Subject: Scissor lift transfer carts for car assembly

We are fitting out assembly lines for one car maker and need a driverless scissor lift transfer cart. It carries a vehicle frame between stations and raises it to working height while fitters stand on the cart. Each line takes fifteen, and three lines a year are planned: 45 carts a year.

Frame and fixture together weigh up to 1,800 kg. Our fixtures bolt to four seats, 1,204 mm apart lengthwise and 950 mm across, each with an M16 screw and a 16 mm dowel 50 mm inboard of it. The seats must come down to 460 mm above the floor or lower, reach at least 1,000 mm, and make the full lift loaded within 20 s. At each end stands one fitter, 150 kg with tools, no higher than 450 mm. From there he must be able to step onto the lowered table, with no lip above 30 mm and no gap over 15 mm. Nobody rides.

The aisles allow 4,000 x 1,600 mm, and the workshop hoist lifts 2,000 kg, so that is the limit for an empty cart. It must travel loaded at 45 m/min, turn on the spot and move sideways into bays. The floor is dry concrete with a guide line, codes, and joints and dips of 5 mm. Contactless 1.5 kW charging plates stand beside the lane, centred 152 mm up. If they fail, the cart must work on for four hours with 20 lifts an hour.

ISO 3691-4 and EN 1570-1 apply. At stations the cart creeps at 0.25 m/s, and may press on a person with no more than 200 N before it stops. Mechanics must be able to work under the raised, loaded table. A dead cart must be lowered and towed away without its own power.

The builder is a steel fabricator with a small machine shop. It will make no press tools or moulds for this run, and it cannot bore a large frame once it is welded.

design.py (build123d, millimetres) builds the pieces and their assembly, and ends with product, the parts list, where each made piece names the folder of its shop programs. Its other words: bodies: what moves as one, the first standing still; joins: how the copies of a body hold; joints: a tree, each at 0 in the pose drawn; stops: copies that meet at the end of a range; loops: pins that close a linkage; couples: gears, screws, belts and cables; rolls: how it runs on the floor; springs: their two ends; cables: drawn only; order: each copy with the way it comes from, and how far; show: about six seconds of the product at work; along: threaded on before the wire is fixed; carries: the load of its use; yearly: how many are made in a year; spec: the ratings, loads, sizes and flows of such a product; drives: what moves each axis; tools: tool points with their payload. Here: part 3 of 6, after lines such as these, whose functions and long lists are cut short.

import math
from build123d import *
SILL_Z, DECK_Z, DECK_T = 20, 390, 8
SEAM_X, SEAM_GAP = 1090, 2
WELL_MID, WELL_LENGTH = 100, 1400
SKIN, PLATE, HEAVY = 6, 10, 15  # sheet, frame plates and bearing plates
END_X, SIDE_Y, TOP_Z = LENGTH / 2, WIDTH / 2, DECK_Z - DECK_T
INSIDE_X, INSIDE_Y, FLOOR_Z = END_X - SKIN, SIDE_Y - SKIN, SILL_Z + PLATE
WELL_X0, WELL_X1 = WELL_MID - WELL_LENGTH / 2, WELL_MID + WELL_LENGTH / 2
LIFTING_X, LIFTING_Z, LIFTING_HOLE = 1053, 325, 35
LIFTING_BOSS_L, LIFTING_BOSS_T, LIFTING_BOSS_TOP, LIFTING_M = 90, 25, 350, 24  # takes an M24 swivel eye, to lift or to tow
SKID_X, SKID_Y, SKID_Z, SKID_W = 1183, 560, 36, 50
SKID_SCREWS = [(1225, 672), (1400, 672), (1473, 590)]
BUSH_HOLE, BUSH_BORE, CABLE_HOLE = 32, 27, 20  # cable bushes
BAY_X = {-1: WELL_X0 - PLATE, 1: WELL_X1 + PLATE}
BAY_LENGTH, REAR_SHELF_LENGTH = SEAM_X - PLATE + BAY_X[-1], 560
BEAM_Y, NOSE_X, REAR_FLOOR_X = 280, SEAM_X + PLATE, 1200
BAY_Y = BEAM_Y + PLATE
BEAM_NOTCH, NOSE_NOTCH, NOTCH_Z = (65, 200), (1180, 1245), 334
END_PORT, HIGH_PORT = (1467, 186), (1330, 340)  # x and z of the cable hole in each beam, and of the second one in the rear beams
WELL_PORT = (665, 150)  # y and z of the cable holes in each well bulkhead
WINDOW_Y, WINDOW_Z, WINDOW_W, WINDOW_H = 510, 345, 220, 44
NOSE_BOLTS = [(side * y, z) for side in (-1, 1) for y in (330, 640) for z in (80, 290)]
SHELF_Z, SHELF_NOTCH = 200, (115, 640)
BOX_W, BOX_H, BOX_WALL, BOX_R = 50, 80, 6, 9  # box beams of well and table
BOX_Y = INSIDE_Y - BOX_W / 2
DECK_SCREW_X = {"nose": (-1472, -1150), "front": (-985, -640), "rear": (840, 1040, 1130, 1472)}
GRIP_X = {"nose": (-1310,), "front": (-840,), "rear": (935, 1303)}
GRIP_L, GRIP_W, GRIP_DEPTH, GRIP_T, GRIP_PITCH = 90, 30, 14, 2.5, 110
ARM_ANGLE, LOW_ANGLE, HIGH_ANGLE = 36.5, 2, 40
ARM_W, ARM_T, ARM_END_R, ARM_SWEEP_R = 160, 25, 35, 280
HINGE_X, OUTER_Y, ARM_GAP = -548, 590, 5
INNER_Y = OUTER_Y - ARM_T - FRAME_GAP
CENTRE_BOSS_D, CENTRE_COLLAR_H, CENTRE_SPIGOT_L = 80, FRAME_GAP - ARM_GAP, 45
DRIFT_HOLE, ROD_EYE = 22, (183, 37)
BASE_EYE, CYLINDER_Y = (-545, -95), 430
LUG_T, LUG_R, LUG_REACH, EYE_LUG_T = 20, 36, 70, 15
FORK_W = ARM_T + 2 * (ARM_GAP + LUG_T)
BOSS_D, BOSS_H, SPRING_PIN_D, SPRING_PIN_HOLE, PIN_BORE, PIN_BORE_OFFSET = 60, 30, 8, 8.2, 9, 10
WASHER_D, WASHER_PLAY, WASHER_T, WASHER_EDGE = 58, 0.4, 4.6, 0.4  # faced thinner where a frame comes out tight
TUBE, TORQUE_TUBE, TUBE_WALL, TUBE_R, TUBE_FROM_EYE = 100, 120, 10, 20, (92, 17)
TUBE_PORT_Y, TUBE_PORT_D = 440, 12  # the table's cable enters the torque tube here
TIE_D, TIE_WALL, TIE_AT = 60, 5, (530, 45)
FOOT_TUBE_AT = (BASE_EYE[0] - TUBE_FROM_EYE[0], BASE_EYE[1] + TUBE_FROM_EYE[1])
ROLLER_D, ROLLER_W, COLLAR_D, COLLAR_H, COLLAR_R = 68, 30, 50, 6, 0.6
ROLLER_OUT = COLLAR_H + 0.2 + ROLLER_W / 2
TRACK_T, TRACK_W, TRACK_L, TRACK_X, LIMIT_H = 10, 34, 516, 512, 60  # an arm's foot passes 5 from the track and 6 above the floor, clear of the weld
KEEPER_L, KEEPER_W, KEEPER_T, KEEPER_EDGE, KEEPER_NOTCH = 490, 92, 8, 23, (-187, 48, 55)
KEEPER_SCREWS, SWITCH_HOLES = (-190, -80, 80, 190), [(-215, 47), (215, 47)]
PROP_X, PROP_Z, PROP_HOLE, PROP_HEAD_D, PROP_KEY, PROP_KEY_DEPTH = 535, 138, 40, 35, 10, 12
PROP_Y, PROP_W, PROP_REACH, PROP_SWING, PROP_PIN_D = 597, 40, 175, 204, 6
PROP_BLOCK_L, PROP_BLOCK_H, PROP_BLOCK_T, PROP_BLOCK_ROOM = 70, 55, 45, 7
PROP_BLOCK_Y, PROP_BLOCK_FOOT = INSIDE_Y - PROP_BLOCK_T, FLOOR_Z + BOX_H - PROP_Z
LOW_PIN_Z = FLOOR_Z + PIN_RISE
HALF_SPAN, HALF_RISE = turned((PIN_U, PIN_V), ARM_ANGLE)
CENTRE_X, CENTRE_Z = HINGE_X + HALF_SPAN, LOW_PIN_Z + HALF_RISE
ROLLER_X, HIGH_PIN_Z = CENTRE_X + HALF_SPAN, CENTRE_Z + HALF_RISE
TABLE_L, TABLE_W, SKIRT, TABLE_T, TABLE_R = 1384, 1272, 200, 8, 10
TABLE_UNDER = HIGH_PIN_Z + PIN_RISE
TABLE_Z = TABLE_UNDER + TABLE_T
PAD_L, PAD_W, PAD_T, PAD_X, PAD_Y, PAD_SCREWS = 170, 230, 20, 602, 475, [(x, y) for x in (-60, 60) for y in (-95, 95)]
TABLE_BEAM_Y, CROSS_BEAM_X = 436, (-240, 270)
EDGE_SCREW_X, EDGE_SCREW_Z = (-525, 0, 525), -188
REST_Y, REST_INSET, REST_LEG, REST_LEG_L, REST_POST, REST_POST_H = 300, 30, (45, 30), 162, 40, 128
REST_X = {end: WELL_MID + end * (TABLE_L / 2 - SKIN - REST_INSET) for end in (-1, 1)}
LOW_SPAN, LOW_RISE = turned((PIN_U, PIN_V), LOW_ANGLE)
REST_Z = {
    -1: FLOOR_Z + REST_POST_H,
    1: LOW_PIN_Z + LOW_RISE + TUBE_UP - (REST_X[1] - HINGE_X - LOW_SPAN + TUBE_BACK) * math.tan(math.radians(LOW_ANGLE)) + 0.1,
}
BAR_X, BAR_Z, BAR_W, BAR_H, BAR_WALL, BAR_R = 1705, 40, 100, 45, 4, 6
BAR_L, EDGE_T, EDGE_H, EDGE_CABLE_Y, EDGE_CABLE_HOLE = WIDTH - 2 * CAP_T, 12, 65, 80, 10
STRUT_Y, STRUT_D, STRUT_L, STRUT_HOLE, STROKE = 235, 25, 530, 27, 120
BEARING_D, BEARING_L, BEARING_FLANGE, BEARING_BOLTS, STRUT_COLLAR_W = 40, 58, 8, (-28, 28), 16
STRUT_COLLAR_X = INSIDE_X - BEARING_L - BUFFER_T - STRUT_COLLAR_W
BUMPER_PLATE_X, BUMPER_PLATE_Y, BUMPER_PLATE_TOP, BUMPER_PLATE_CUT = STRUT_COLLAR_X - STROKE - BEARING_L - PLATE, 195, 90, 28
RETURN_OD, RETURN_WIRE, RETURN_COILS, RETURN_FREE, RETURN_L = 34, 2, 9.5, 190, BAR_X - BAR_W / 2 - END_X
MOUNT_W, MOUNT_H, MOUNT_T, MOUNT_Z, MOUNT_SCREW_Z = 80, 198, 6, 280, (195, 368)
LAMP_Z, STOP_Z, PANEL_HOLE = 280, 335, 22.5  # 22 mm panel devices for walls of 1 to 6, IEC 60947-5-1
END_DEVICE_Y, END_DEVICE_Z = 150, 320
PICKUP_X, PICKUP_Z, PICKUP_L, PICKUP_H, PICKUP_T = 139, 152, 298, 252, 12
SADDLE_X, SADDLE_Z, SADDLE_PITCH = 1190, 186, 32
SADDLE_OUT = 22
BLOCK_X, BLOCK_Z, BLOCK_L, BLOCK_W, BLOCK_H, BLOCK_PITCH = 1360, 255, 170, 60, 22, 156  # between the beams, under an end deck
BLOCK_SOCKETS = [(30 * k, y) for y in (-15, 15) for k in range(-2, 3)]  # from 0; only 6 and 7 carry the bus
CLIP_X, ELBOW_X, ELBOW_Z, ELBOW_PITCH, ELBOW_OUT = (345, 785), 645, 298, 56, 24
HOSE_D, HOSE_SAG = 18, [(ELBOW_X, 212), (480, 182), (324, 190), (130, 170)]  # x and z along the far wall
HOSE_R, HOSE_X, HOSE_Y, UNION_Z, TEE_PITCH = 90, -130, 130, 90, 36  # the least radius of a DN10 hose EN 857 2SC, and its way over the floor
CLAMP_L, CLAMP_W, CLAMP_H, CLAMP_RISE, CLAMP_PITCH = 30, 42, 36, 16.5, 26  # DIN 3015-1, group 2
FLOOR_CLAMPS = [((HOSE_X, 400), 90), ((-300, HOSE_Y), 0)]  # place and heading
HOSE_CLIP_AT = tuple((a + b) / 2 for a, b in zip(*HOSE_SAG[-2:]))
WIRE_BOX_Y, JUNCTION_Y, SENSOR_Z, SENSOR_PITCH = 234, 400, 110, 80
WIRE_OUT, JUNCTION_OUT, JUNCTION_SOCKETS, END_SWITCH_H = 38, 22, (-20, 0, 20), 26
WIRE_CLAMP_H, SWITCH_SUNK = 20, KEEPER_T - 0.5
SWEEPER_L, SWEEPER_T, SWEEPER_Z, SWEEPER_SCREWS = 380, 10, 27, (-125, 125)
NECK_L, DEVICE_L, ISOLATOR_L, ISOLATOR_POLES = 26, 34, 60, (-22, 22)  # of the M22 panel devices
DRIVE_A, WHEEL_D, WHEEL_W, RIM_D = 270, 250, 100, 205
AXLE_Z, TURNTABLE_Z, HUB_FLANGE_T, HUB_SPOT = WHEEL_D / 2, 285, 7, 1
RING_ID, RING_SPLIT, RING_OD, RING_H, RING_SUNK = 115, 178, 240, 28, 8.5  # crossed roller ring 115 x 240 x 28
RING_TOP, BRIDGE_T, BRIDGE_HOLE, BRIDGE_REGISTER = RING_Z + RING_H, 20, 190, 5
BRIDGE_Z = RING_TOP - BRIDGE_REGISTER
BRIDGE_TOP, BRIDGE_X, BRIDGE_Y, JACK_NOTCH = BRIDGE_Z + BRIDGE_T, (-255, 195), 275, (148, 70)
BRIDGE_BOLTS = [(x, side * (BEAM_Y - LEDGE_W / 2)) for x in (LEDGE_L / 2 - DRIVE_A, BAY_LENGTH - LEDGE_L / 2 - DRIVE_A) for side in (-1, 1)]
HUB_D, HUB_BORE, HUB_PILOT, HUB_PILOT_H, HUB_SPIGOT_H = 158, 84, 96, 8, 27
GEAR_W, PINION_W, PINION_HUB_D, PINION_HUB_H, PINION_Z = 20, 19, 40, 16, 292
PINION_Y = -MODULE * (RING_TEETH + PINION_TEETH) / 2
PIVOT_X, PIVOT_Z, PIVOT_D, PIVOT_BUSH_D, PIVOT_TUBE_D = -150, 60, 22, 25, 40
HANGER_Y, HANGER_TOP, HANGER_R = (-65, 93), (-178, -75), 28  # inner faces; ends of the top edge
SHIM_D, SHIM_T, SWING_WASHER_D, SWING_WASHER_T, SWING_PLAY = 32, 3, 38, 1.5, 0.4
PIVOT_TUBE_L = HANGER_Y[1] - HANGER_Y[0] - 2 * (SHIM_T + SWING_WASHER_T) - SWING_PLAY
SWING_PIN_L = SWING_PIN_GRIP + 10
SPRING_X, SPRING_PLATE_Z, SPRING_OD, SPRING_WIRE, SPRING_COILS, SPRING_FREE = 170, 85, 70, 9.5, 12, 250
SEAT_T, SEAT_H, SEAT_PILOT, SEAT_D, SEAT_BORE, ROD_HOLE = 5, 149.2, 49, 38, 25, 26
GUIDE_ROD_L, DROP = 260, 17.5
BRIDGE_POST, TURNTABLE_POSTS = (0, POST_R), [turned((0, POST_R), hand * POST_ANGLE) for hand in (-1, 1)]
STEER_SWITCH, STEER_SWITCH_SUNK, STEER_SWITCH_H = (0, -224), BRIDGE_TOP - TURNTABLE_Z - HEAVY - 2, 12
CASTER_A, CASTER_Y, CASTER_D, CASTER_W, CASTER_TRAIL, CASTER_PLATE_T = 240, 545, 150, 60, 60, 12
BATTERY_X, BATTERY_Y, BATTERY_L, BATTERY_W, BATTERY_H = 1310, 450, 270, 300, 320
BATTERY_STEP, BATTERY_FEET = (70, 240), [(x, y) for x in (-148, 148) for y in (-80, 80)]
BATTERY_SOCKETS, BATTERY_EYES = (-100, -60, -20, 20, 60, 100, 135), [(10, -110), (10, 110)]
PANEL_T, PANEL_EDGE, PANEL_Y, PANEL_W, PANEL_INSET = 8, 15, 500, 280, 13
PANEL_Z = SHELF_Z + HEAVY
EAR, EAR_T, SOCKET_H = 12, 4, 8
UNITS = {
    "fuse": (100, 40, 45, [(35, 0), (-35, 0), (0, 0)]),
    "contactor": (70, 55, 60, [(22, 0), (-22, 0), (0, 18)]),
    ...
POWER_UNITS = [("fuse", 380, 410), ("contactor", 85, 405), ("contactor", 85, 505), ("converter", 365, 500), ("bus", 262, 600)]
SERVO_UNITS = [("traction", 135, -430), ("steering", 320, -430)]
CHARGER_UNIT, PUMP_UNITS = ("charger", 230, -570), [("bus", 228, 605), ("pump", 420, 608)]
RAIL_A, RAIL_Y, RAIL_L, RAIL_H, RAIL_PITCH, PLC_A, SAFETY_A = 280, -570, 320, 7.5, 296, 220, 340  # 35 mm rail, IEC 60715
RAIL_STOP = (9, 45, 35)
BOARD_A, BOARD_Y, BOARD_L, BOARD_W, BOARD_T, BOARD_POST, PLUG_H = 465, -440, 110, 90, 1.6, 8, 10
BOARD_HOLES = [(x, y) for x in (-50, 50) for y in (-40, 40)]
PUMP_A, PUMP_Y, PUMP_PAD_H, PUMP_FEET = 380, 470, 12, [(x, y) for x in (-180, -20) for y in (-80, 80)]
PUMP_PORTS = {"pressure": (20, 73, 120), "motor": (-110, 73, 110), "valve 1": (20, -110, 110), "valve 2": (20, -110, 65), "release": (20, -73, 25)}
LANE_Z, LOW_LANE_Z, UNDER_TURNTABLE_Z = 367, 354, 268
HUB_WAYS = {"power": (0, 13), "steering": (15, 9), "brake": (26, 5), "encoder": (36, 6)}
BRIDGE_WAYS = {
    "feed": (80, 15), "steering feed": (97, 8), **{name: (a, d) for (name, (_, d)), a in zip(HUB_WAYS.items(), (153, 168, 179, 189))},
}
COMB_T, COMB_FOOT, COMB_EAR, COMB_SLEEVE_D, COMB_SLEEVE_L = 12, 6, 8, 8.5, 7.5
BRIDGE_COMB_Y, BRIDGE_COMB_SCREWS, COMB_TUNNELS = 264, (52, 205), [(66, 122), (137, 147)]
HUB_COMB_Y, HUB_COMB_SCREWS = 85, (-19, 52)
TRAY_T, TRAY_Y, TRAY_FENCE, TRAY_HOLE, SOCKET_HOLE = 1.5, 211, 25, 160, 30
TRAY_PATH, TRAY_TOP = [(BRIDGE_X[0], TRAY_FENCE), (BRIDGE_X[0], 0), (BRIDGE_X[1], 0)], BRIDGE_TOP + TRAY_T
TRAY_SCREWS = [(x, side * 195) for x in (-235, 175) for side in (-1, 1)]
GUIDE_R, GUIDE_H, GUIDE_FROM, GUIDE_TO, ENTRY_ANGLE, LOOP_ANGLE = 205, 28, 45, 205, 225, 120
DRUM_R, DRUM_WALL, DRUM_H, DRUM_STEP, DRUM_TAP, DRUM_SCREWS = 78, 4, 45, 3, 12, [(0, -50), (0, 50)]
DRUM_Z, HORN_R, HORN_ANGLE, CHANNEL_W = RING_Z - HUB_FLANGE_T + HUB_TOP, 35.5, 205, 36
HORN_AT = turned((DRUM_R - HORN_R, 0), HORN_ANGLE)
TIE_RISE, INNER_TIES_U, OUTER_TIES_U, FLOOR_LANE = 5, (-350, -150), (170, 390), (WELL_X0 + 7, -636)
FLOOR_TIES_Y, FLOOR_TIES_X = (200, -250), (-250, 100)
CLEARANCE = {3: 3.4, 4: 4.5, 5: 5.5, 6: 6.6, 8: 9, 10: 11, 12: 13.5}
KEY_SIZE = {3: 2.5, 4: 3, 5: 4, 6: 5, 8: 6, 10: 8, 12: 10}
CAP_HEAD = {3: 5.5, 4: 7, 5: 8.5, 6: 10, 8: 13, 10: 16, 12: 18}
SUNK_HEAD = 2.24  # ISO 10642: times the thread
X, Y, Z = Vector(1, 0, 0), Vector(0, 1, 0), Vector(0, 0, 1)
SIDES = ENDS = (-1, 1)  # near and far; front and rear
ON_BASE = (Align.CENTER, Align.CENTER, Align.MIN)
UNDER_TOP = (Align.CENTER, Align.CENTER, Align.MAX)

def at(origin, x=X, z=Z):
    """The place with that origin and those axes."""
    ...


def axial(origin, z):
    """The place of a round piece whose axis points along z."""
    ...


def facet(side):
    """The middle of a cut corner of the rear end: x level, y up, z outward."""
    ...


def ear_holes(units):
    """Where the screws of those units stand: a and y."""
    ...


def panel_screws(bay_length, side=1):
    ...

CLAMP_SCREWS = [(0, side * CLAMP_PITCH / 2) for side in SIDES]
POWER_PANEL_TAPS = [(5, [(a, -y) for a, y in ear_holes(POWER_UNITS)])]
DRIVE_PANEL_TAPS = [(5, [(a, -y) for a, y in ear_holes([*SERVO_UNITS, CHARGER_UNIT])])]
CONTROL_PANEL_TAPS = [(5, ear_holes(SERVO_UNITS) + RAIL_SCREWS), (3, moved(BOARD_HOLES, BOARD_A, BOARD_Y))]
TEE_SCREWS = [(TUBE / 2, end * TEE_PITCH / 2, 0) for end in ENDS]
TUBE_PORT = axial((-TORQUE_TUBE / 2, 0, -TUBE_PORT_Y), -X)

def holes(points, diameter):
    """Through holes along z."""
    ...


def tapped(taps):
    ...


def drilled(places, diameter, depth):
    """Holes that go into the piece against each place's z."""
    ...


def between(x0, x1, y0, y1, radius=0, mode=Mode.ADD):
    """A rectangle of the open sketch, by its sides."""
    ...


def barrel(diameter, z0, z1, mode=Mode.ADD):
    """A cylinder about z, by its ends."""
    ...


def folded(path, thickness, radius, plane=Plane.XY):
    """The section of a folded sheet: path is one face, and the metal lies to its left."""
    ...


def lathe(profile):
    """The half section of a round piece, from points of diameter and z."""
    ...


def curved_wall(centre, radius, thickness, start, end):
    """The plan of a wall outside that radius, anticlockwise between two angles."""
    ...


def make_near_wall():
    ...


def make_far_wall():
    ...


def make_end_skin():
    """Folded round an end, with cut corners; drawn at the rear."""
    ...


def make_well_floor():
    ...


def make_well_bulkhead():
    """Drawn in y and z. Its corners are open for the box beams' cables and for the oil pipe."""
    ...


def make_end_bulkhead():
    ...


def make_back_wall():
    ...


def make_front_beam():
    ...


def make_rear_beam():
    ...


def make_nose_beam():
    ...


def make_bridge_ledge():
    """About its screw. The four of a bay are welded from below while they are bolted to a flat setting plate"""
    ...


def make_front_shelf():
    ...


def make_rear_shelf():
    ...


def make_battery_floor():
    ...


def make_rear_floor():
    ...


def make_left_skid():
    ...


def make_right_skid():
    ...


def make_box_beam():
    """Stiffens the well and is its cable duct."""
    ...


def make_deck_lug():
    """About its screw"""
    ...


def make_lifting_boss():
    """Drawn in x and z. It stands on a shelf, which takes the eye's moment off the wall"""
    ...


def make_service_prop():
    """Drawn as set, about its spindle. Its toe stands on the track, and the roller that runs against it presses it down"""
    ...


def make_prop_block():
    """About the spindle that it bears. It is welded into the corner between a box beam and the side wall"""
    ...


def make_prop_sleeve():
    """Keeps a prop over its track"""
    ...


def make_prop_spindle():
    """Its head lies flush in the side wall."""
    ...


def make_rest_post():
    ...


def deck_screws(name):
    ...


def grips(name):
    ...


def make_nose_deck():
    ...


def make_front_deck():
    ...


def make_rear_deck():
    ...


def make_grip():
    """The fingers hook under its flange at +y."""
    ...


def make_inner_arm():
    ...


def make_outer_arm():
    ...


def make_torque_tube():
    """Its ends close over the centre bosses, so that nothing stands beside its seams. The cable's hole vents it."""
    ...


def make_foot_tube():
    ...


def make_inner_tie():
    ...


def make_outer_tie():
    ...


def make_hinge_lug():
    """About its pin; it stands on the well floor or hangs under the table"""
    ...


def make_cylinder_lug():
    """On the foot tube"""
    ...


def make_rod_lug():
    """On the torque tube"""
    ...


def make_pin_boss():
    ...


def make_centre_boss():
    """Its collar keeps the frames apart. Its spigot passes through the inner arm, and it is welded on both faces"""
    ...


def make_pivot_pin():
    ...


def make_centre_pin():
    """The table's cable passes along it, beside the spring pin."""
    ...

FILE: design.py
# ================================================================ Power and controls
def make_battery():
    """Its terminals stand on a step at -x, and its lid is tapped for two lifting eyes."""
    step, step_z = BATTERY_STEP
    with BuildPart() as pack:
        Box(BATTERY_L, BATTERY_W, BATTERY_H, align=ON_BASE)
        with Locations((step / 2 - BATTERY_L / 2, 0, step_z)):
            Box(step, BATTERY_W, BATTERY_H, align=ON_BASE, mode=Mode.SUBTRACT)
        with Locations(*[(step / 2 - BATTERY_L / 2, y, step_z) for y in BATTERY_SOCKETS]):
            barrel(20, 0, SOCKET_H)
        with BuildSketch():
            RectangleRounded(BATTERY_L + 50, 2 * BATTERY_FEET[1][1] + 30, 5)
        extrude(amount=SKIN)
        holes(BATTERY_FEET, CLEARANCE[8])
        drilled([(x, y, BATTERY_H) for x, y in BATTERY_EYES], 8, 14)
    return pack.part


def housing(kind):
    """A case with its keyed sockets on top."""
    length, width, height, sockets = UNITS[kind]
    Box(length, width, height, align=ON_BASE)
    with Locations(*[(x, y, height) for x, y in sockets]):
        barrel(13, 0, SOCKET_H)


def unit(kind, fins=0):
    """A bought device that is screwed down by two ears."""
    length, width, height, _ = UNITS[kind]
    with BuildPart() as device:
        housing(kind)
        Box(length + 2 * EAR, width, EAR_T, align=ON_BASE)
        holes(ear_holes([(kind, 0, 0)]), CLEARANCE[5])
        if fins:
            with Locations((0, 0, height)), GridLocations(length / fins, width, fins, 2):
                Box(length / fins / 2, 20, height - 10, align=UNDER_TOP, mode=Mode.SUBTRACT)
    return device.part


def make_fuse():
    return unit("fuse")


def make_isolator():
    """Stands behind the skin, whose outside is z = 0; its neck and key reach out."""
    with BuildPart() as isolator:
        with Locations((0, 0, -SKIN)):
            Box(70, 70, ISOLATOR_L, align=UNDER_TOP)
        fillet(isolator.edges().filter_by(Axis.Z), 8)
        barrel(22, -SKIN, 10)
        with Locations((0, 0, 10)):
            Box(6, 20, 22, align=ON_BASE)
        with Locations(*[(x, 0, -SKIN - ISOLATOR_L) for x in ISOLATOR_POLES]):
            barrel(13, -SOCKET_H, 0)
    return isolator.part


def make_contactor():
    return unit("contactor")


def make_bus_block():
    return unit("bus")


def make_converter():
    return unit("converter", 8)


def make_charger():
    return unit("charger", 12)


def make_traction_drive():
    return unit("traction", 8)


def make_steering_drive():
    return unit("steering", 6)


def make_pump_controller():
    return unit("pump", 6)


def rail_module(kind=None):
    """A unit, or an end clamp. Its foot hooks under the lips of the rail; z = 0 is 3 above the panel."""
    with BuildPart() as module:
        if kind:
            housing(kind)
        else:
            Box(*RAIL_STOP, align=ON_BASE)
        with BuildSketch(Plane.YZ):
            between(-17.6, 17.6, RAIL_H - 4.05, RAIL_H - 3)
            between(-15.5, 15.5, 0, RAIL_H - 3)
        extrude(amount=RAIL_L, both=True, mode=Mode.SUBTRACT)
    return module.part


def make_plc():
    return rail_module("plc")


def make_safety_controller():
    return rail_module("safety")


def make_rail_stop():
    return rail_module()


def make_rail():
    with BuildPart() as rail:
        with BuildSketch(Plane.YZ):
            between(-13.5, 13.5, 0, RAIL_H)
            between(-17.5, 17.5, RAIL_H - 1, RAIL_H)
            between(-12.5, 12.5, 1, RAIL_H, mode=Mode.SUBTRACT)
        extrude(amount=RAIL_L / 2, both=True)
        holes([(end * RAIL_PITCH / 2, 0) for end in ENDS], CLEARANCE[5])
    return rail.part


def panel(bay_length, side, taps):
    """Lies flat on a shelf, and passes its units' heat to the chassis."""
    with BuildPart() as sheet:
        with BuildSketch():
            between(PANEL_EDGE, bay_length - PANEL_EDGE, side * PANEL_Y - PANEL_W / 2, side * PANEL_Y + PANEL_W / 2, 6)
        extrude(amount=PANEL_T)
        holes(panel_screws(bay_length, side), CLEARANCE[6])
        tapped(taps)
    return sheet.part


def make_power_panel():
    return panel(BAY_LENGTH, -1, POWER_PANEL_TAPS)


def make_drive_panel():
    return panel(BAY_LENGTH, 1, DRIVE_PANEL_TAPS)


def make_control_panel():
    return panel(REAR_SHELF_LENGTH, -1, CONTROL_PANEL_TAPS)


def make_interface_board():
    with BuildPart() as board:
        with BuildSketch():
            Rectangle(BOARD_L, BOARD_W)
        extrude(amount=BOARD_T)
        holes(BOARD_HOLES, 3.2)
    return board.part


def make_power_unit():
    """Motor, valve block and tank along x, about the foot of the block."""
    with BuildPart() as pump:
        with BuildSketch():
            between(PUMP_FEET[0][0] - 16, 40, -94, 94, 6)
        extrude(amount=SKIN)
        Box(80, 130, 136, align=ON_BASE)
        with Locations(axial((0, 0, 70), X)):
            barrel(130, -240, -40)
        with BuildSketch(Plane.YZ.offset(40)):
            between(-95, 95, 2, 136, 20)
        extrude(amount=240)
        with Locations((230, 0, 136)):
            barrel(40, 0, 12)
        for name, diameter in (("pressure", 22), ("motor", 30), ("valve 1", 36), ("valve 2", 36), ("release", 16)):
            x, y, z = PUMP_PORTS[name]
            with Locations(axial((x, 0, z), Y * y)):
                barrel(diameter, 30, abs(y))
        holes(PUMP_FEET, CLEARANCE[8])
    return pump.part


def make_field_block():
    """Ten M12 sockets, 30 apart; its back lies on a beam."""
    with BuildPart() as block:
        Box(BLOCK_L, BLOCK_W, BLOCK_H, align=ON_BASE)
        with Locations(*[(x, y, BLOCK_H) for x, y in BLOCK_SOCKETS]):
            barrel(12, 0, 6)
        holes([(end * BLOCK_PITCH / 2, 0) for end in ENDS], CLEARANCE[5])
    return block.part


def well_box(height, depth):
    """A box on the front bulkhead of the well, with two ears; y is up."""
    Box(64, height, depth, align=ON_BASE)
    Box(SENSOR_PITCH + 14, 20, EAR_T, align=ON_BASE)
    holes([(end * SENSOR_PITCH / 2, 0) for end in ENDS], CLEARANCE[5])


def make_height_sensor():
    with BuildPart() as sensor:
        well_box(64, 50)
        with Locations(axial((0, 32, WIRE_OUT), Y), axial((0, -32, WIRE_OUT), -Y)):
            barrel(12, 0, SOCKET_H)
    return sensor.part


def make_wire_clamp():
    """Hangs from z = 0 and holds the end of the height sensor's wire."""
    with BuildPart() as clamp:
        barrel(25, -8, 0)
        barrel(8, -WIRE_CLAMP_H, -8)
    return clamp.part


def make_well_junction():
    with BuildPart() as junction:
        well_box(40, 36)
        with Locations(*[axial((x, -20, JUNCTION_OUT), -Y) for x in JUNCTION_SOCKETS]):
            barrel(10, 0, SOCKET_H)
    return junction.part


def proximity_switch(sunk, height):
    """Inductive, M12 x 1, set by its lock nut on z = 0; it is never touched. Its lead leaves sideways."""
    with BuildPart() as switch:
        barrel(12, -sunk, height)
        with BuildSketch():
            RegularPolygon(8.5, 6, major_radius=False)
        extrude(amount=4)
    return switch.part


def make_end_switch():
    """It sees the roller 2.5 away."""
    return proximity_switch(SWITCH_SUNK, END_SWITCH_H)


def make_steering_switch():
    return proximity_switch(STEER_SWITCH_SUNK, STEER_SWITCH_H)


def make_hose_elbow():
    """G3/8; the pipe comes in at +y and the hose leaves at -y."""
    with BuildPart() as elbow:
        Box(ELBOW_PITCH + 16, 22, EAR_T, align=ON_BASE)
        Box(28, 22, ELBOW_OUT + 13, align=ON_BASE)
        holes([(end * ELBOW_PITCH / 2, 0) for end in ENDS], CLEARANCE[6])
    return elbow.part


def manifold(ends):
    """G3/8; a port at +z, and one at each of those ends of x."""
    with BuildPart() as block:
        Box(50, 50, 28, align=ON_BASE)
        barrel(20, 28, 38)
        with Locations(*[axial((0, 0, 14), X * end) for end in ends]):
            barrel(20, 0, 35)
        holes([(0, y) for _, y, _ in TEE_SCREWS], CLEARANCE[6])
    return block.part


def make_hose_tee():
    return manifold(ENDS)


def make_hose_union():
    return manifold([1])


def make_hose_clamp():
    """The hose passes along x. Both shells and the cover plate are drawn as one"""
    with BuildPart() as clamp:
        Box(CLAMP_L, CLAMP_W, CLAMP_H, align=ON_BASE)
        fillet(clamp.edges().filter_by(Axis.Z), 5)
        with Locations(axial((0, 0, CLAMP_RISE), X)):
            Cylinder(HOSE_D / 2, CLAMP_L, mode=Mode.SUBTRACT)
        holes(CLAMP_SCREWS, CLEARANCE[6])
    return clamp.part


def stand_off(diameter, reach):
    """Screwed from behind; its line passes along x. Its two shells are drawn as one"""
    with BuildPart() as clip:
        Box(16, diameter + 10, reach + diameter / 2 + 5, align=ON_BASE)
        with Locations(axial((0, 0, reach), X)):
            Cylinder(diameter / 2, 16, mode=Mode.SUBTRACT)
        drilled([axial((0, 0, 0), -Z)], 5, 10)
    return clip.part


def make_cable_clip():
    return stand_off(8, INSIDE_Y - WELL_PORT[0])


def make_hose_clip():
    return stand_off(HOSE_D, ELBOW_OUT)


def make_cable_saddle():
    """Screwed from behind; its leads pass along x, and slip out at its open side."""
    with BuildPart() as saddle:
        Box(SADDLE_PITCH + 12, 24, SADDLE_OUT + 9, align=ON_BASE)
        with BuildSketch(Plane.YZ):
            between(-9, 9, SADDLE_OUT - 6, SADDLE_OUT + 6, 3)
            between(-1.5, 1.5, SADDLE_OUT, SADDLE_OUT + 9)
        extrude(amount=SADDLE_PITCH, both=True, mode=Mode.SUBTRACT)
        drilled([axial((end * SADDLE_PITCH / 2, 0, 0), -Z) for end in ENDS], 5, 10)
    return saddle.part


def make_tie_mount():
    """The cable passes along x. Mount and tie are drawn as one"""
    with BuildPart() as mount:
        Box(24, 12, 2, align=ON_BASE)
        Box(6, 10, 2 * TIE_RISE, align=ON_BASE)
        with Locations(axial((0, 0, TIE_RISE), X)):
            Cylinder(3, 24, mode=Mode.SUBTRACT)
    return mount.part


def comb(ways, rise, screws, tunnels=()):
    """Cables that run along y are pressed into its keyholes, which grip their sheaths."""
    top = rise + 11
    with BuildPart() as block:
        with BuildSketch(Plane.XZ):
            between(screws[0] - COMB_EAR, screws[1] + COMB_EAR, 0, COMB_FOOT)
            between(screws[0] + COMB_EAR, screws[1] - COMB_EAR, 0, top)
            for x, d in ways:
                with Locations((x, rise)):
                    Circle(d / 2 - 0.15, mode=Mode.SUBTRACT)
                between(x - 0.4 * d, x + 0.4 * d, rise, top, mode=Mode.SUBTRACT)
            for tunnel in tunnels:
                between(*tunnel, 0, rise / 2, mode=Mode.SUBTRACT)
        extrude(amount=COMB_T / 2, both=True)
        holes([(x, 0) for x in screws], COMB_SLEEVE_D)
    return block.part


def make_bridge_comb():
    """Holds the cables that cross a drive bridge; the thin ones pass beneath it."""
    return comb(BRIDGE_WAYS.values(), LANE_Z - BRIDGE_TOP, BRIDGE_COMB_SCREWS, COMB_TUNNELS)


def make_hub_comb():
    """Under a turntable, it keeps the twist of steering off the motors' plugs."""
    return comb(HUB_WAYS.values(), TURNTABLE_Z - UNDER_TURNTABLE_Z, HUB_COMB_SCREWS)


def make_cable_tray():
    """Covers a bridge and its notch, with a fence at the inner end. A socket reaches the guide rod through its small hole."""
    with BuildPart() as tray:
        extrude(folded(TRAY_PATH, TRAY_T, TRAY_T, Plane.XZ), TRAY_Y, both=True)
        holes([(0, 0)], TRAY_HOLE)
        holes([(SPRING_X, 0)], SOCKET_HOLE)
        holes(TRAY_SCREWS, CLEARANCE[6])
    return tray.part


def make_tray_guide():
    """The rim that the cables' loop rolls along."""
    with BuildPart() as guide:
        extrude(curved_wall((0, 0), GUIDE_R, TRAY_T, 0, GUIDE_TO - GUIDE_FROM), GUIDE_H, dir=Z)
    return guide.part


def drum(hand):
    """Turns with a steering hub. The cables wind onto it, and a channel round its horn leads them in over the hub's bore."""
    sill = TRAY_TOP - DRUM_Z
    with BuildPart() as wheel:
        barrel(RING_ID - 2, 0, DRUM_STEP)
        barrel(2 * DRUM_R, DRUM_STEP, DRUM_H)
        barrel(2 * (DRUM_R - DRUM_WALL), COMB_FOOT, DRUM_H, Mode.SUBTRACT)
        extrude(curved_wall(HORN_AT, HORN_R + CHANNEL_W, DRUM_WALL, HORN_ANGLE + 40, 350).moved(Pos(0, 0, sill + 2)), DRUM_H - sill - 2, dir=Z)
        with BuildSketch(Plane.XY.offset(COMB_FOOT)):
            add(curved_wall(HORN_AT, HORN_R + CHANNEL_W, DRUM_WALL, HORN_ANGLE + 40, 350))
            add(curved_wall(HORN_AT, HORN_R - DRUM_WALL, DRUM_WALL, HORN_ANGLE + 20, 350))
            Circle(DRUM_R - 1, mode=Mode.INTERSECT)
        extrude(amount=DRUM_H - COMB_FOOT)
        extrude(curved_wall(HORN_AT, HORN_R, CHANNEL_W, HORN_ANGLE + 5, 360).moved(Pos(0, 0, sill)), DRUM_H, dir=Z, mode=Mode.SUBTRACT)
        barrel(HUB_BORE, 0, COMB_FOOT, Mode.SUBTRACT)
        holes(DRUM_SCREWS, COMB_SLEEVE_D)
        if hand < 0:
            mirror(about=Plane.XZ, mode=Mode.REPLACE)
    return wheel.part


def make_front_drum():
    return drum(-1)


def make_rear_drum():
    return drum(1)


def make_comb_sleeve():
    """Takes a screw's preload past the nylon."""
    with BuildPart() as sleeve:
        barrel(COMB_SLEEVE_D, 0, COMB_FOOT)
        barrel(COMB_T, COMB_FOOT, COMB_SLEEVE_L)
        Hole(CLEARANCE[6] / 2)
    return sleeve.part


def edge_trim(wall, length):
    """Grips a cut edge that lies along x at z = 0."""
    with BuildPart() as trim:
        with BuildSketch(Plane.YZ):
            between(-wall / 2 - 2, wall / 2 + 2, -10, 2, 1)
            between(0.2 - wall / 2, wall / 2 - 0.2, -10, 0, mode=Mode.SUBTRACT)
        extrude(amount=length / 2, both=True)
    return trim.part


def make_notch_trim():
    return edge_trim(PLATE, NOSE_NOTCH[1] - NOSE_NOTCH[0] - 20)


def make_window_trim():
    return edge_trim(2 * PLATE, WINDOW_W - 20)

# ================================================================ Standard parts
def plain_ring(outside, bore, height):
    with BuildPart() as part:
        barrel(outside, 0, height)
        Hole(bore / 2)
    return part.part


def make_grommet(hole, bore, wall):
    """Its flange lies on z = 0, and its lip closes behind the wall."""
    with BuildPart() as grommet:
        revolve(
            lathe([(bore, -wall - 2), (hole - 1, -wall - 2), (hole + 1.5, -wall), (hole, -wall), (hole, 0), (hole + 5, 0), (hole + 5, 2), (bore, 2)]),
            Axis.Z,
        )
    return grommet.part


def make_circlip(seat, outside, thickness):
    with BuildPart() as clip:
        add(plain_ring(outside, seat, thickness))
        Box(outside, 4, thickness, align=(Align.MIN, Align.CENTER, Align.MIN), mode=Mode.SUBTRACT)
    return clip.part


def screw(thread, length, head, top, key):
    """head: points of diameter and z, from the shank outward and up."""
    with BuildPart() as part:
        revolve(lathe([(0, -length), (thread * 0.85, -length), (thread, thread * 0.075 - length), *head, (0, top)]), Axis.Z)
        with BuildSketch(Plane.XY.offset(top)):
            RegularPolygon(key / 2, 6, major_radius=False)
        extrude(amount=-0.4 * thread, mode=Mode.SUBTRACT)
    return part.part


def make_cap_screw(thread, length):
    d = CAP_HEAD[thread]
    return screw(thread, length, [(thread, 0), (d, 0), (d, 0.9 * thread), (0.9 * d, thread)], thread, KEY_SIZE[thread])


def make_sunk_screw(thread, length):
    d = SUNK_HEAD * thread
    return screw(thread, length, [(thread, (thread - d) / 2), (d, 0)], 0, 5 * thread / 8)


def make_button_screw(thread, length):
    (d, key), h = {4: (7.6, 2.5), 5: (9.5, 3), 6: (10.5, 4)}[thread], 0.55 * thread
    return screw(thread, length, [(thread, 0), (d, 0), (d, 0.15 * h), (0.85 * d, 0.55 * h), (0.5 * d, h)], h, key)


def make_set_screw(thread, length):
    return screw(thread, length, [(thread, 0)], 0, thread / 2)


def make_lifting_plug():
    return screw(LIFTING_M, 14, [(LIFTING_M, 0), (LIFTING_HOLE - 1, 0), (LIFTING_HOLE - 1, SKIN)], SKIN, 10)


def make_guide_rod():
    """Backed out by 30 from above, it jacks its wheel off the floor."""
    with BuildPart() as bolt:
        barrel(12, -GUIDE_ROD_L, 0)
        with BuildSketch():
            RegularPolygon(9, 6, major_radius=False)
        extrude(amount=7.5)
    return bolt.part


def make_nut(thread, flats, height, insert=0):
    with BuildPart() as nut:
        with BuildSketch():
            RegularPolygon(flats / 2, 6, major_radius=False)
        extrude(amount=height)
        if insert:
            barrel(flats - 1.1, height, height + insert)
        Hole(thread / 2)
    return nut.part


# ================================================================ Where the copies stand
# Copies are numbered front before rear, and near before far.
CORNERS = [(end, side) for end in ENDS for side in SIDES]
END = {-1: Rot(0, 0, 180), 1: Location()}
BAY = {end: Pos(BAY_X[end], 0, 0) * END[end] for end in ENDS}
DRIVE = {end: BAY[end] * Pos(DRIVE_A, 0, 0) for end in ENDS}
AXLE, FLIP = at((0, 0, AXLE_Z), X, Y), Rot(180, 0, 0)
BEHIND_SKIN = Pos(0, 0, -SKIN) * FLIP
INNER = at((CENTRE_X, 0, CENTRE_Z), Rot(0, -ARM_ANGLE, 0).x_axis.direction, -Y)
OUTER = at((CENTRE_X, 0, CENTRE_Z), -Rot(0, ARM_ANGLE, 0).x_axis.direction, Y)
BASE_HINGE, TABLE_HINGE = at((HINGE_X, 0, LOW_PIN_Z), X, -Y), at((HINGE_X, 0, HIGH_PIN_Z), X, Y)
BASE_EYES, ROD_EYES = OUTER * Pos(BASE_EYE), INNER * Pos(ROD_EYE)
TABLE = Pos(WELL_MID, 0, TABLE_Z)


def spot(place, *point):
    return (place * Pos(*point)).position


def way(place, direction):
    return spot(place, *direction) - place.position


def bay(end, a, y, z):
    return Vector(BAY_X[end] + end * a, y, z)


def lying(end, side, x, z, thickness):
    """A flat plate that is drawn outward and toward +y, turned over where it must be."""
    return at((x, 0, z + thickness * (end != side)), X * end, Z * end * side)


def upright(end, side, x, faces=(BEAM_Y, BAY_Y)):
    """A lengthwise web that is drawn outward and up."""
    return at((x, side * faces[end == side], 0), X * end, -Y * end)


def across(x, z=0):
    return at((x, 0, z), Y, X)


def ply(frame, y0, y1):
    """A flat piece of that frame, between two values of y."""
    return frame * Pos(0, 0, min(y * way(frame, Z).Y for y in (y0, y1)))


def fork(frame, y, thickness):
    """The four lugs that take two eyes, at y on either side; the inner lug of each pair first."""
    return [ply(frame, side * (y + k * FORK_W / 2), side * (y + k * (FORK_W / 2 - thickness))) for side in SIDES for k in (-1, 1)]


def pinned(frame, y, cross):
    """A pin on either side, from y outward, with its cross hole along that way."""
    return [at(frame.position + Y * side * y, Vector(cross).cross(Y * side), Y * side) for side in SIDES]


def on(place, points, z, turn=Location()):
    return [place * Pos(x, y, z) * turn for x, y in points]


def each(places, *within):
    return [place * inner for place in places for inner in within]


def on_arm(frame, u, v, y):
    return spot(frame, u, v, 0) + Y * y


def standing(end, units, z):
    return {(kind, a, y): at(bay(end, a, y, z), X * end) for kind, a, y in units}


INNER_MID, OUTER_MID, PIN_BACK = INNER_Y - ARM_T / 2, OUTER_Y - ARM_T / 2, FORK_W / 2 + BOSS_H
BASE_PINS, TABLE_PINS = pinned(BASE_HINGE, INNER_MID - PIN_BACK, Z), pinned(TABLE_HINGE, OUTER_MID - PIN_BACK, -Z)
BASE_EYE_PINS, ROD_EYE_PINS = pinned(BASE_EYES, CYLINDER_Y - PIN_BACK, way(OUTER, Y)), pinned(ROD_EYES, CYLINDER_Y - PIN_BACK, way(INNER, Y))
PIVOT_PINS = BASE_PINS + TABLE_PINS + BASE_EYE_PINS + ROD_EYE_PINS
CENTRE_PINS = pinned(INNER, INNER_Y - CENTRE_SPIGOT_L, way(INNER, Y))
EYE_IN_PIN = BOSS_H + LUG_T + ARM_GAP
AXLES = [
    *(axial((ROLLER_X, side * OUTER_Y, LOW_PIN_Z), Y * side) for side in SIDES),
    *(axial((ROLLER_X, side * (INNER_Y - ARM_T), HIGH_PIN_Z), -Y * side) for side in SIDES),
]
ROLLERS = each(AXLES, Pos(0, 0, ROLLER_OUT - ROLLER_W / 2))
BUSHES = [*each(BASE_PINS + TABLE_PINS, Pos(0, 0, EYE_IN_PIN)), *each(ROLLERS, Pos(0, 0, (ROLLER_W - ARM_T) / 2))]
WASHERS = [
    *each(BASE_PINS + TABLE_PINS, *(Pos(0, 0, z - (ARM_GAP + WASHER_T) / 2) for z in (EYE_IN_PIN, EYE_IN_PIN + ARM_T + ARM_GAP))),
    *each(ROLLERS, Pos(0, 0, ROLLER_W + 0.1)),
]
TRACKS = [
    *(at((TRACK_X, side * (OUTER_Y + ROLLER_OUT + 1), FLOOR_Z)) for side in SIDES),
    *(at((TRACK_X, side * (INNER_Y - ARM_T - ROLLER_OUT - 1), TABLE_UNDER), X, -Z) for side in SIDES),
]
LIMIT_BLOCKS = each(TRACKS, across(-TRACK_L / 2 - HEAVY), across(TRACK_L / 2))
KEEPERS = [
    *(at((TRACK_X, side * BOX_Y, FLOOR_Z + BOX_H), X * -side) for side in SIDES),
    *(at((TRACK_X, side * TABLE_BEAM_Y, TABLE_UNDER - BOX_H), X * -side, -Z) for side in SIDES),
]
KEEPER_PLATES = [place if way(place, X).X > 0 else place * Pos(0, 0, KEEPER_T) * Rot(0, 180, 0) for place in KEEPERS]
THRUST = (ROD_EYES.position - BASE_EYES.position).normalized()
BARRELS, RODS = ([at(eyes.position + Y * side * CYLINDER_Y, Y.cross(THRUST), THRUST) for side in SIDES] for eyes in (BASE_EYES, ROD_EYES))
TEE = OUTER * Pos(FOOT_TUBE_AT) * at((TUBE / 2, 0, 0), Z, X)
UNION, TUBE_CLAMP = at((WELL_X0, 0, UNION_Z), Y, X), INNER * at((0, -TORQUE_TUBE / 2, 0), X, -Y)
HOSE_CLAMPS = [*(Pos(x, y, FLOOR_Z) * Rot(0, 0, heading) for (x, y), heading in FLOOR_CLAMPS), TUBE_CLAMP]
ELBOW, PICKUP = at((ELBOW_X, INSIDE_Y, ELBOW_Z), X, -Y), at((PICKUP_X, -SIDE_Y, PICKUP_Z), X, -Y)
CLIPS = [at((x, -INSIDE_Y, WELL_PORT[1]), X, Y) for x in CLIP_X]
HOSE_CLIP = at((HOSE_CLIP_AT[0], INSIDE_Y, HOSE_CLIP_AT[1]), (HOSE_SAG[-2][0] - HOSE_SAG[-1][0], 0, HOSE_SAG[-2][1] - HOSE_SAG[-1][1]), -Y)
HEIGHT_SENSOR, JUNCTION = (at((WELL_X0, y, SENSOR_Z), Y, X) for y in (WIRE_BOX_Y, JUNCTION_Y))
WIRE_CLAMP = Pos(WELL_X0 + WIRE_OUT, WIRE_BOX_Y, TABLE_UNDER)
END_SWITCHES = on(KEEPERS[1], SWITCH_HOLES, KEEPER_T)
PADS = [TABLE * Pos(end * PAD_X, side * PAD_Y, 0) * Rot(0, 0, 90 + 90 * side) for end, side in CORNERS]
SIDE_TRIPS = [TABLE * at((0, side * (TABLE_W / 2 - TABLE_T), EDGE_SCREW_Z), X * side, -Y * side) for side in SIDES]
END_TRIPS = [TABLE * at((end * (TABLE_L / 2 - SKIN), 0, EDGE_SCREW_Z), -Y * end, -X * end) for end in ENDS]
TRIP_SCREWS = [edge * Pos(x, 0, -wall) * FLIP for edges, wall in ((SIDE_TRIPS, TABLE_T), (END_TRIPS, SKIN)) for edge in edges for x in EDGE_SCREW_X]
REST_LEGS = [at((REST_X[end], side * REST_Y, TABLE_UNDER), X * end) for end, side in CORNERS]
REST_SCREWS = [Pos(REST_X[end], side * REST_Y, REST_Z[end] + 2 * (HALF_RISE - LOW_RISE)) for end, side in CORNERS]
PROP_HINGE = at((PROP_X, 0, PROP_Z), X, -Y)
PROPS = [ply(PROP_HINGE, side * PROP_Y, side * (PROP_Y + HEAVY)) * Rot(0, 0, -PROP_SWING) for side in SIDES]
PROP_BLOCKS = [ply(PROP_HINGE, side * PROP_BLOCK_Y, side * (PROP_BLOCK_Y + PROP_BLOCK_T)) for side in SIDES]
SPINDLES = pinned(PROP_HINGE, PROP_Y, Z)
DECK_SCREWS = [point for name in DECK_SCREW_X for point in deck_screws(name)]
GRIPS = [at((x, y, DECK_Z), X * y) for name in GRIP_X for x, y in grips(name)]
LIFTING_POINTS = [axial((end * LIFTING_X, side * INSIDE_Y, LIFTING_Z), Y * side) for end, side in CORNERS]
FACETS = [END[end] * facet(end * side) for end, side in CORNERS]
END_FACES = [END[end] * across(END_X) for end in ENDS]
SOUNDER, ISOLATOR, RECOVERY_SOCKET, RADIO = (axial((end * END_X, side * END_DEVICE_Y, END_DEVICE_Z), X * end) for end, side in CORNERS)
RESET, LOWERING_KNOB = (axial((end * END_X, 0, END_DEVICE_Z), X * end) for end in ENDS)
LAMPS, STOP_BUTTONS = (each(FACETS, Pos(0, z, MOUNT_T)) for z in (LAMP_Z, STOP_Z))
BLOCKS = [at((end * BLOCK_X, side * BEAM_Y, BLOCK_Z), X * end, -Y * side) for end, side in CORNERS]
SADDLES = [at((end * SADDLE_X, side * INSIDE_Y, SADDLE_Z), X * end, -Y * side) for end, side in CORNERS]
SIDE_SCREWS = each([*each(SADDLES, *(Pos(end * SADDLE_PITCH / 2, 0) for end in ENDS)), *CLIPS, HOSE_CLIP], BEHIND_SKIN)
BARS = [END[end] * Pos(BAR_X, 0, BAR_Z) for end in ENDS]
BUMPER_PLATES = [at((end * (BUMPER_PLATE_X + PLATE / 2) - side * PLATE / 2, 0, 0), Y * side, X * side) for end, side in CORNERS]


def on_struts(*places):
    """On each bumper rod at those values of x; z points inward, and y up."""
    return [at((end * x, side * STRUT_Y, BAR_Z), -Y * end, -X * end) for end, side in CORNERS for x in places]


STRUT_BEARINGS = [place for outer, inner in zip(on_struts(INSIDE_X), on_struts(BUMPER_PLATE_X + PLATE)) for place in (outer, inner * FLIP)]
STRUT_COLLARS = on_struts(STRUT_COLLAR_X + STRUT_COLLAR_W)
BUMPER_SPRINGS = on_struts(END_X + RETURN_L)
TIE_MOUNTS = [
    *(at(on_arm(INNER, u, 0, INNER_Y - ARM_T), way(INNER, X), -Y) for u in INNER_TIES_U),
    *(at(on_arm(OUTER, u, 0, OUTER_Y), way(OUTER, X), Y) for u in OUTER_TIES_U),
    *(at((FLOOR_LANE[0], y, FLOOR_Z), Y) for y in FLOOR_TIES_Y), *(at((x, FLOOR_LANE[1], FLOOR_Z)) for x in FLOOR_TIES_X),
]
CABLE_BUSHES = [
    *(axial((WELL_MID + end * WELL_LENGTH / 2, side * WELL_PORT[0], WELL_PORT[1]), -X * end) for end, side in CORNERS),
    *(axial((end * END_PORT[0], side * BEAM_Y, END_PORT[1]), -Y * side) for end, side in CORNERS),
    *(axial((HIGH_PORT[0], side * BEAM_Y, HIGH_PORT[1]), -Y * side) for side in SIDES),
]
SWEEPERS = each(END.values(), at((INSIDE_X, 0, SWEEPER_Z), -Y, -X))
CASTERS = [Pos(bay(end, CASTER_A, side * CASTER_Y, SHELF_Z)) for end, side in CORNERS]
CASTER_WHEELS = each(CASTERS, axial((CASTER_TRAIL, 0, CASTER_D / 2 - SHELF_Z), Y))
DRIVES = list(DRIVE.values())
LEDGES = [Pos(bay(end, DRIVE_A + x, y, BRIDGE_Z - BRIDGE_T)) for end in ENDS for x, y in BRIDGE_BOLTS]
STOP_POSTS = each(DRIVES, Pos(*BRIDGE_POST, BRIDGE_Z) * FLIP, *on(Location(), TURNTABLE_POSTS, TURNTABLE_Z + HEAVY))
STEER_SWITCHES = each(DRIVES, Pos(*STEER_SWITCH, BRIDGE_TOP))
WHEELS, STEERING = each(DRIVES, AXLE), each(DRIVES, Pos(0, PINION_Y, TURNTABLE_Z))
PINIONS = each(DRIVES, Pos(0, PINION_Y, PINION_Z) * Rot(0, 0, 180))
PIVOT_TUBES = each(DRIVES, axial((PIVOT_X, (sum(HANGER_Y) - PIVOT_TUBE_L) / 2, PIVOT_Z), Y))
SWING_PINS = each(DRIVES, axial((PIVOT_X, (sum(HANGER_Y) - SWING_PIN_L) / 2, PIVOT_Z), Y))
SWING_WASHERS = each(PIVOT_TUBES, FLIP, Pos(0, 0, PIVOT_TUBE_L))
SWING_SHIMS = each(
    DRIVES, *(axial((PIVOT_X, y + side * out, PIVOT_Z), Y * side) for y, side in zip(HANGER_Y, SIDES) for out in (-SHIM_T, HEAVY)),
)
TRAYS, DRUMS = each(DRIVES, Pos(0, 0, BRIDGE_TOP)), each(DRIVES, Pos(0, 0, DRUM_Z))
TRAY_GUIDES = [tray * Pos(0, 0, TRAY_T) * Rot(0, 0, start) for tray, start in zip(TRAYS, (-GUIDE_TO, GUIDE_FROM))]
BRIDGE_COMBS = each(DRIVES, *(Pos(-DRIVE_A, side * BRIDGE_COMB_Y, BRIDGE_TOP) for side in SIDES))
HUB_COMBS = each(DRIVES, *(Pos(0, side * HUB_COMB_Y, TURNTABLE_Z) * FLIP for side in SIDES))
COMB_FEET = [
    *each(BRIDGE_COMBS, *(Pos(x, 0) for x in BRIDGE_COMB_SCREWS)), *each(HUB_COMBS, *(Pos(x, 0) for x in HUB_COMB_SCREWS)),
    *each(DRUMS, *(Pos(x, y) for x, y in DRUM_SCREWS)),
]
SPRING_FOOT = SPRING_PLATE_Z + HEAVY + SEAT_T
BATTERIES = [END[-1] * Pos(BATTERY_X, -side * BATTERY_Y, SKID_Z + PLATE) for side in SIDES]
UNIT_Z = PANEL_Z + PANEL_T
FUSE, *CONTACTORS, CONVERTER, FRONT_BUS = standing(-1, POWER_UNITS, UNIT_Z).values()
TRACTION_DRIVES, STEERING_DRIVES = zip(*(standing(end, SERVO_UNITS, UNIT_Z).values() for end in ENDS))
(CHARGER,) = standing(-1, [CHARGER_UNIT], UNIT_Z).values()
REAR_BUS, PUMP_CONTROLLER = standing(1, PUMP_UNITS, SHELF_Z + HEAVY).values()
PLC, SAFETY = (Pos(bay(1, a, RAIL_Y, UNIT_Z + 3)) for a in (PLC_A, SAFETY_A))
RAIL_STOPS = [place * Pos(end * (UNITS[kind][0] + RAIL_STOP[0]) / 2, 0, 0) for place, kind, end in ((PLC, "plc", -1), (SAFETY, "safety", 1))]
BOARD = Pos(bay(1, BOARD_A, BOARD_Y, UNIT_Z + BOARD_POST))
POWER_UNIT = Pos(bay(1, PUMP_A, PUMP_Y, SHELF_Z + HEAVY + PUMP_PAD_H))
PANEL_SCREWS = [
    Pos(bay(end, a, y, UNIT_Z))
    for end, length, side in ((-1, BAY_LENGTH, -1), (-1, BAY_LENGTH, 1), (1, REAR_SHELF_LENGTH, -1)) for a, y in panel_screws(length, side)
]
UNIT_SCREWS = [
    Pos(bay(end, a, y, z + EAR_T))
    for end, units, z in (
        (-1, [*SERVO_UNITS, CHARGER_UNIT], UNIT_Z), (-1, POWER_UNITS, UNIT_Z), (1, SERVO_UNITS, UNIT_Z), (1, PUMP_UNITS, SHELF_Z + HEAVY),
    )
    for a, y in ear_holes(units)
]

if __name__ == "__main__":
    def copies(piece, places):
        return [place * piece for place in places]

    assembly = Compound(children=[
        # Chassis
        Pos(WELL_MID, 0, SILL_Z) * make_well_floor(),  # Well floor-1
        *copies(make_well_bulkhead(), [across(BAY_X[-1]), across(WELL_X1)]),  # Well bulkhead
        Location() * make_near_wall(),  # Near wall-1
        Location() * make_far_wall(),  # Far wall-1
        *copies(make_box_beam(), [Pos(0, side * BOX_Y, FLOOR_Z + BOX_H / 2) for side in SIDES]),  # Box beam
        across(-SEAM_X) * make_end_bulkhead(),  # End bulkhead-1
        across(-NOSE_X) * make_back_wall(),  # Back wall-1
        *copies(make_end_skin(), END.values()),  # End skin
        *copies(make_nose_beam(), [upright(-1, side, 0) for side in SIDES]),  # Nose beam
        *copies(make_front_beam(), [upright(-1, side, BAY_X[-1]) for side in SIDES]),  # Front beam
        *copies(make_rear_beam(), [upright(1, side, BAY_X[1]) for side in SIDES]),  # Rear beam
        *copies(make_bridge_ledge(), LEDGES),  # Bridge ledge
        *copies(make_front_shelf(), [lying(-1, side, BAY_X[-1], SHELF_Z, HEAVY) for side in SIDES]),  # Front shelf
        *copies(make_rear_shelf(), [lying(1, side, BAY_X[1], SHELF_Z, HEAVY) for side in SIDES]),  # Rear shelf
        *copies(make_battery_floor(), [lying(-1, side, 0, SKID_Z, PLATE) for side in SIDES]),  # Battery floor
        *copies(make_rear_floor(), [lying(1, side, 0, SKID_Z, PLATE) for side in SIDES]),  # Rear floor
        *copies(make_deck_lug(), [at((x, y, TOP_Z - PLATE), X * y) for x, y in DECK_SCREWS]),  # Deck lug
        *copies(make_lifting_boss(), [upright(end, side, 0, (INSIDE_Y - LIFTING_BOSS_T, INSIDE_Y)) for end, side in CORNERS]),  # Lifting boss
        *copies(make_lifting_plug(), LIFTING_POINTS),  # Lifting plug
        *copies(make_cap_screw(10, 20), on(across(-NOSE_X), NOSE_BOLTS, 0, FLIP)),  # Nose bolt
        *copies(make_left_skid(), each(END.values(), Pos(0, 0, SKID_Z) * FLIP)),  # Left skid
        *copies(make_right_skid(), each(END.values(), Pos(0, 0, SKID_Z) * FLIP)),  # Right skid
        *copies(make_sunk_screw(8, 25), [Pos(end * x, side * y, SKID_Z - HEAVY) * FLIP for end, side in CORNERS for x, y in SKID_SCREWS]),  # Skid screw
        *copies(make_grommet(BUSH_HOLE, BUSH_BORE, PLATE), CABLE_BUSHES),  # Cable bush
        *copies(make_grommet(EDGE_CABLE_HOLE, 4, SKIN), each(END_FACES, *(Pos(side * EDGE_CABLE_Y, BAR_Z) for side in SIDES))),  # Skin grommet
        *copies(make_grommet(EDGE_CABLE_HOLE, 4, BAR_WALL), each(BARS, *(axial((-BAR_W / 2, side * EDGE_CABLE_Y, 0), -X) for side in SIDES))),  # Bar grommet
        *copies(make_service_prop(), PROPS),  # Service prop
        *copies(make_prop_block(), PROP_BLOCKS),  # Prop block
        *copies(make_prop_sleeve(), each(SPINDLES, Pos(0, 0, HEAVY + 0.5))),  # Prop sleeve
        *copies(make_prop_spindle(), SPINDLES),  # Prop spindle
        *copies(plain_ring(PROP_PIN_D, 3.6, PROP_W), each(SPINDLES, axial((0, -PROP_W / 2, HEAVY / 2), Y))),  # Prop pin
        *copies(make_rest_post(), [Pos(REST_X[-1], side * REST_Y, FLOOR_Z) for side in SIDES]),  # Rest post
        # Decks
        Pos(0, 0, TOP_Z) * make_nose_deck(),  # Nose deck-1
        Pos(0, 0, TOP_Z) * make_front_deck(),  # Front deck-1
        Pos(0, 0, TOP_Z) * make_rear_deck(),  # Rear deck-1
        *copies(make_sunk_screw(8, 20), on(Location(), DECK_SCREWS, DECK_Z)),  # Deck screw
        *copies(make_grip(), GRIPS),  # Grip
        *copies(make_sunk_screw(4, 10), each(GRIPS, *(Pos(end * GRIP_PITCH / 2, 0, GRIP_T) for end in ENDS))),  # Grip screw
        # Scissor
        *copies(make_inner_arm(), [ply(INNER, side * INNER_Y, side * (INNER_Y - ARM_T)) for side in SIDES]),  # Inner arm
        *copies(make_outer_arm(), [ply(OUTER, side * OUTER_Y, side * (OUTER_Y - ARM_T)) for side in SIDES]),  # Outer arm
        INNER * make_torque_tube(),  # Torque tube-1
        INNER * TUBE_PORT * make_grommet(TUBE_PORT_D, 5, TUBE_WALL),  # Tube grommet-1
        OUTER * Pos(FOOT_TUBE_AT) * make_foot_tube(),  # Foot tube-1
        INNER * Pos(-Vector(TIE_AT)) * Rot(0, 0, -90) * make_inner_tie(),  # Inner tie-1
        OUTER * Pos(TIE_AT) * make_outer_tie(),  # Outer tie-1
        *copies(make_hinge_lug(), fork(BASE_HINGE, INNER_MID, LUG_T) + fork(TABLE_HINGE, OUTER_MID, LUG_T)),  # Hinge lug
        *copies(make_cylinder_lug(), fork(BASE_EYES, CYLINDER_Y, EYE_LUG_T)),  # Cylinder lug
        *copies(make_rod_lug(), fork(ROD_EYES, CYLINDER_Y, EYE_LUG_T)),  # Rod lug
        *copies(make_pin_boss(), PIVOT_PINS),  # Pin boss
        *copies(make_centre_boss(), CENTRE_PINS),  # Centre boss
        *copies(make_pivot_pin(), PIVOT_PINS),  # Pivot pin
        *copies(make_centre_pin(), CENTRE_PINS),  # Centre pin
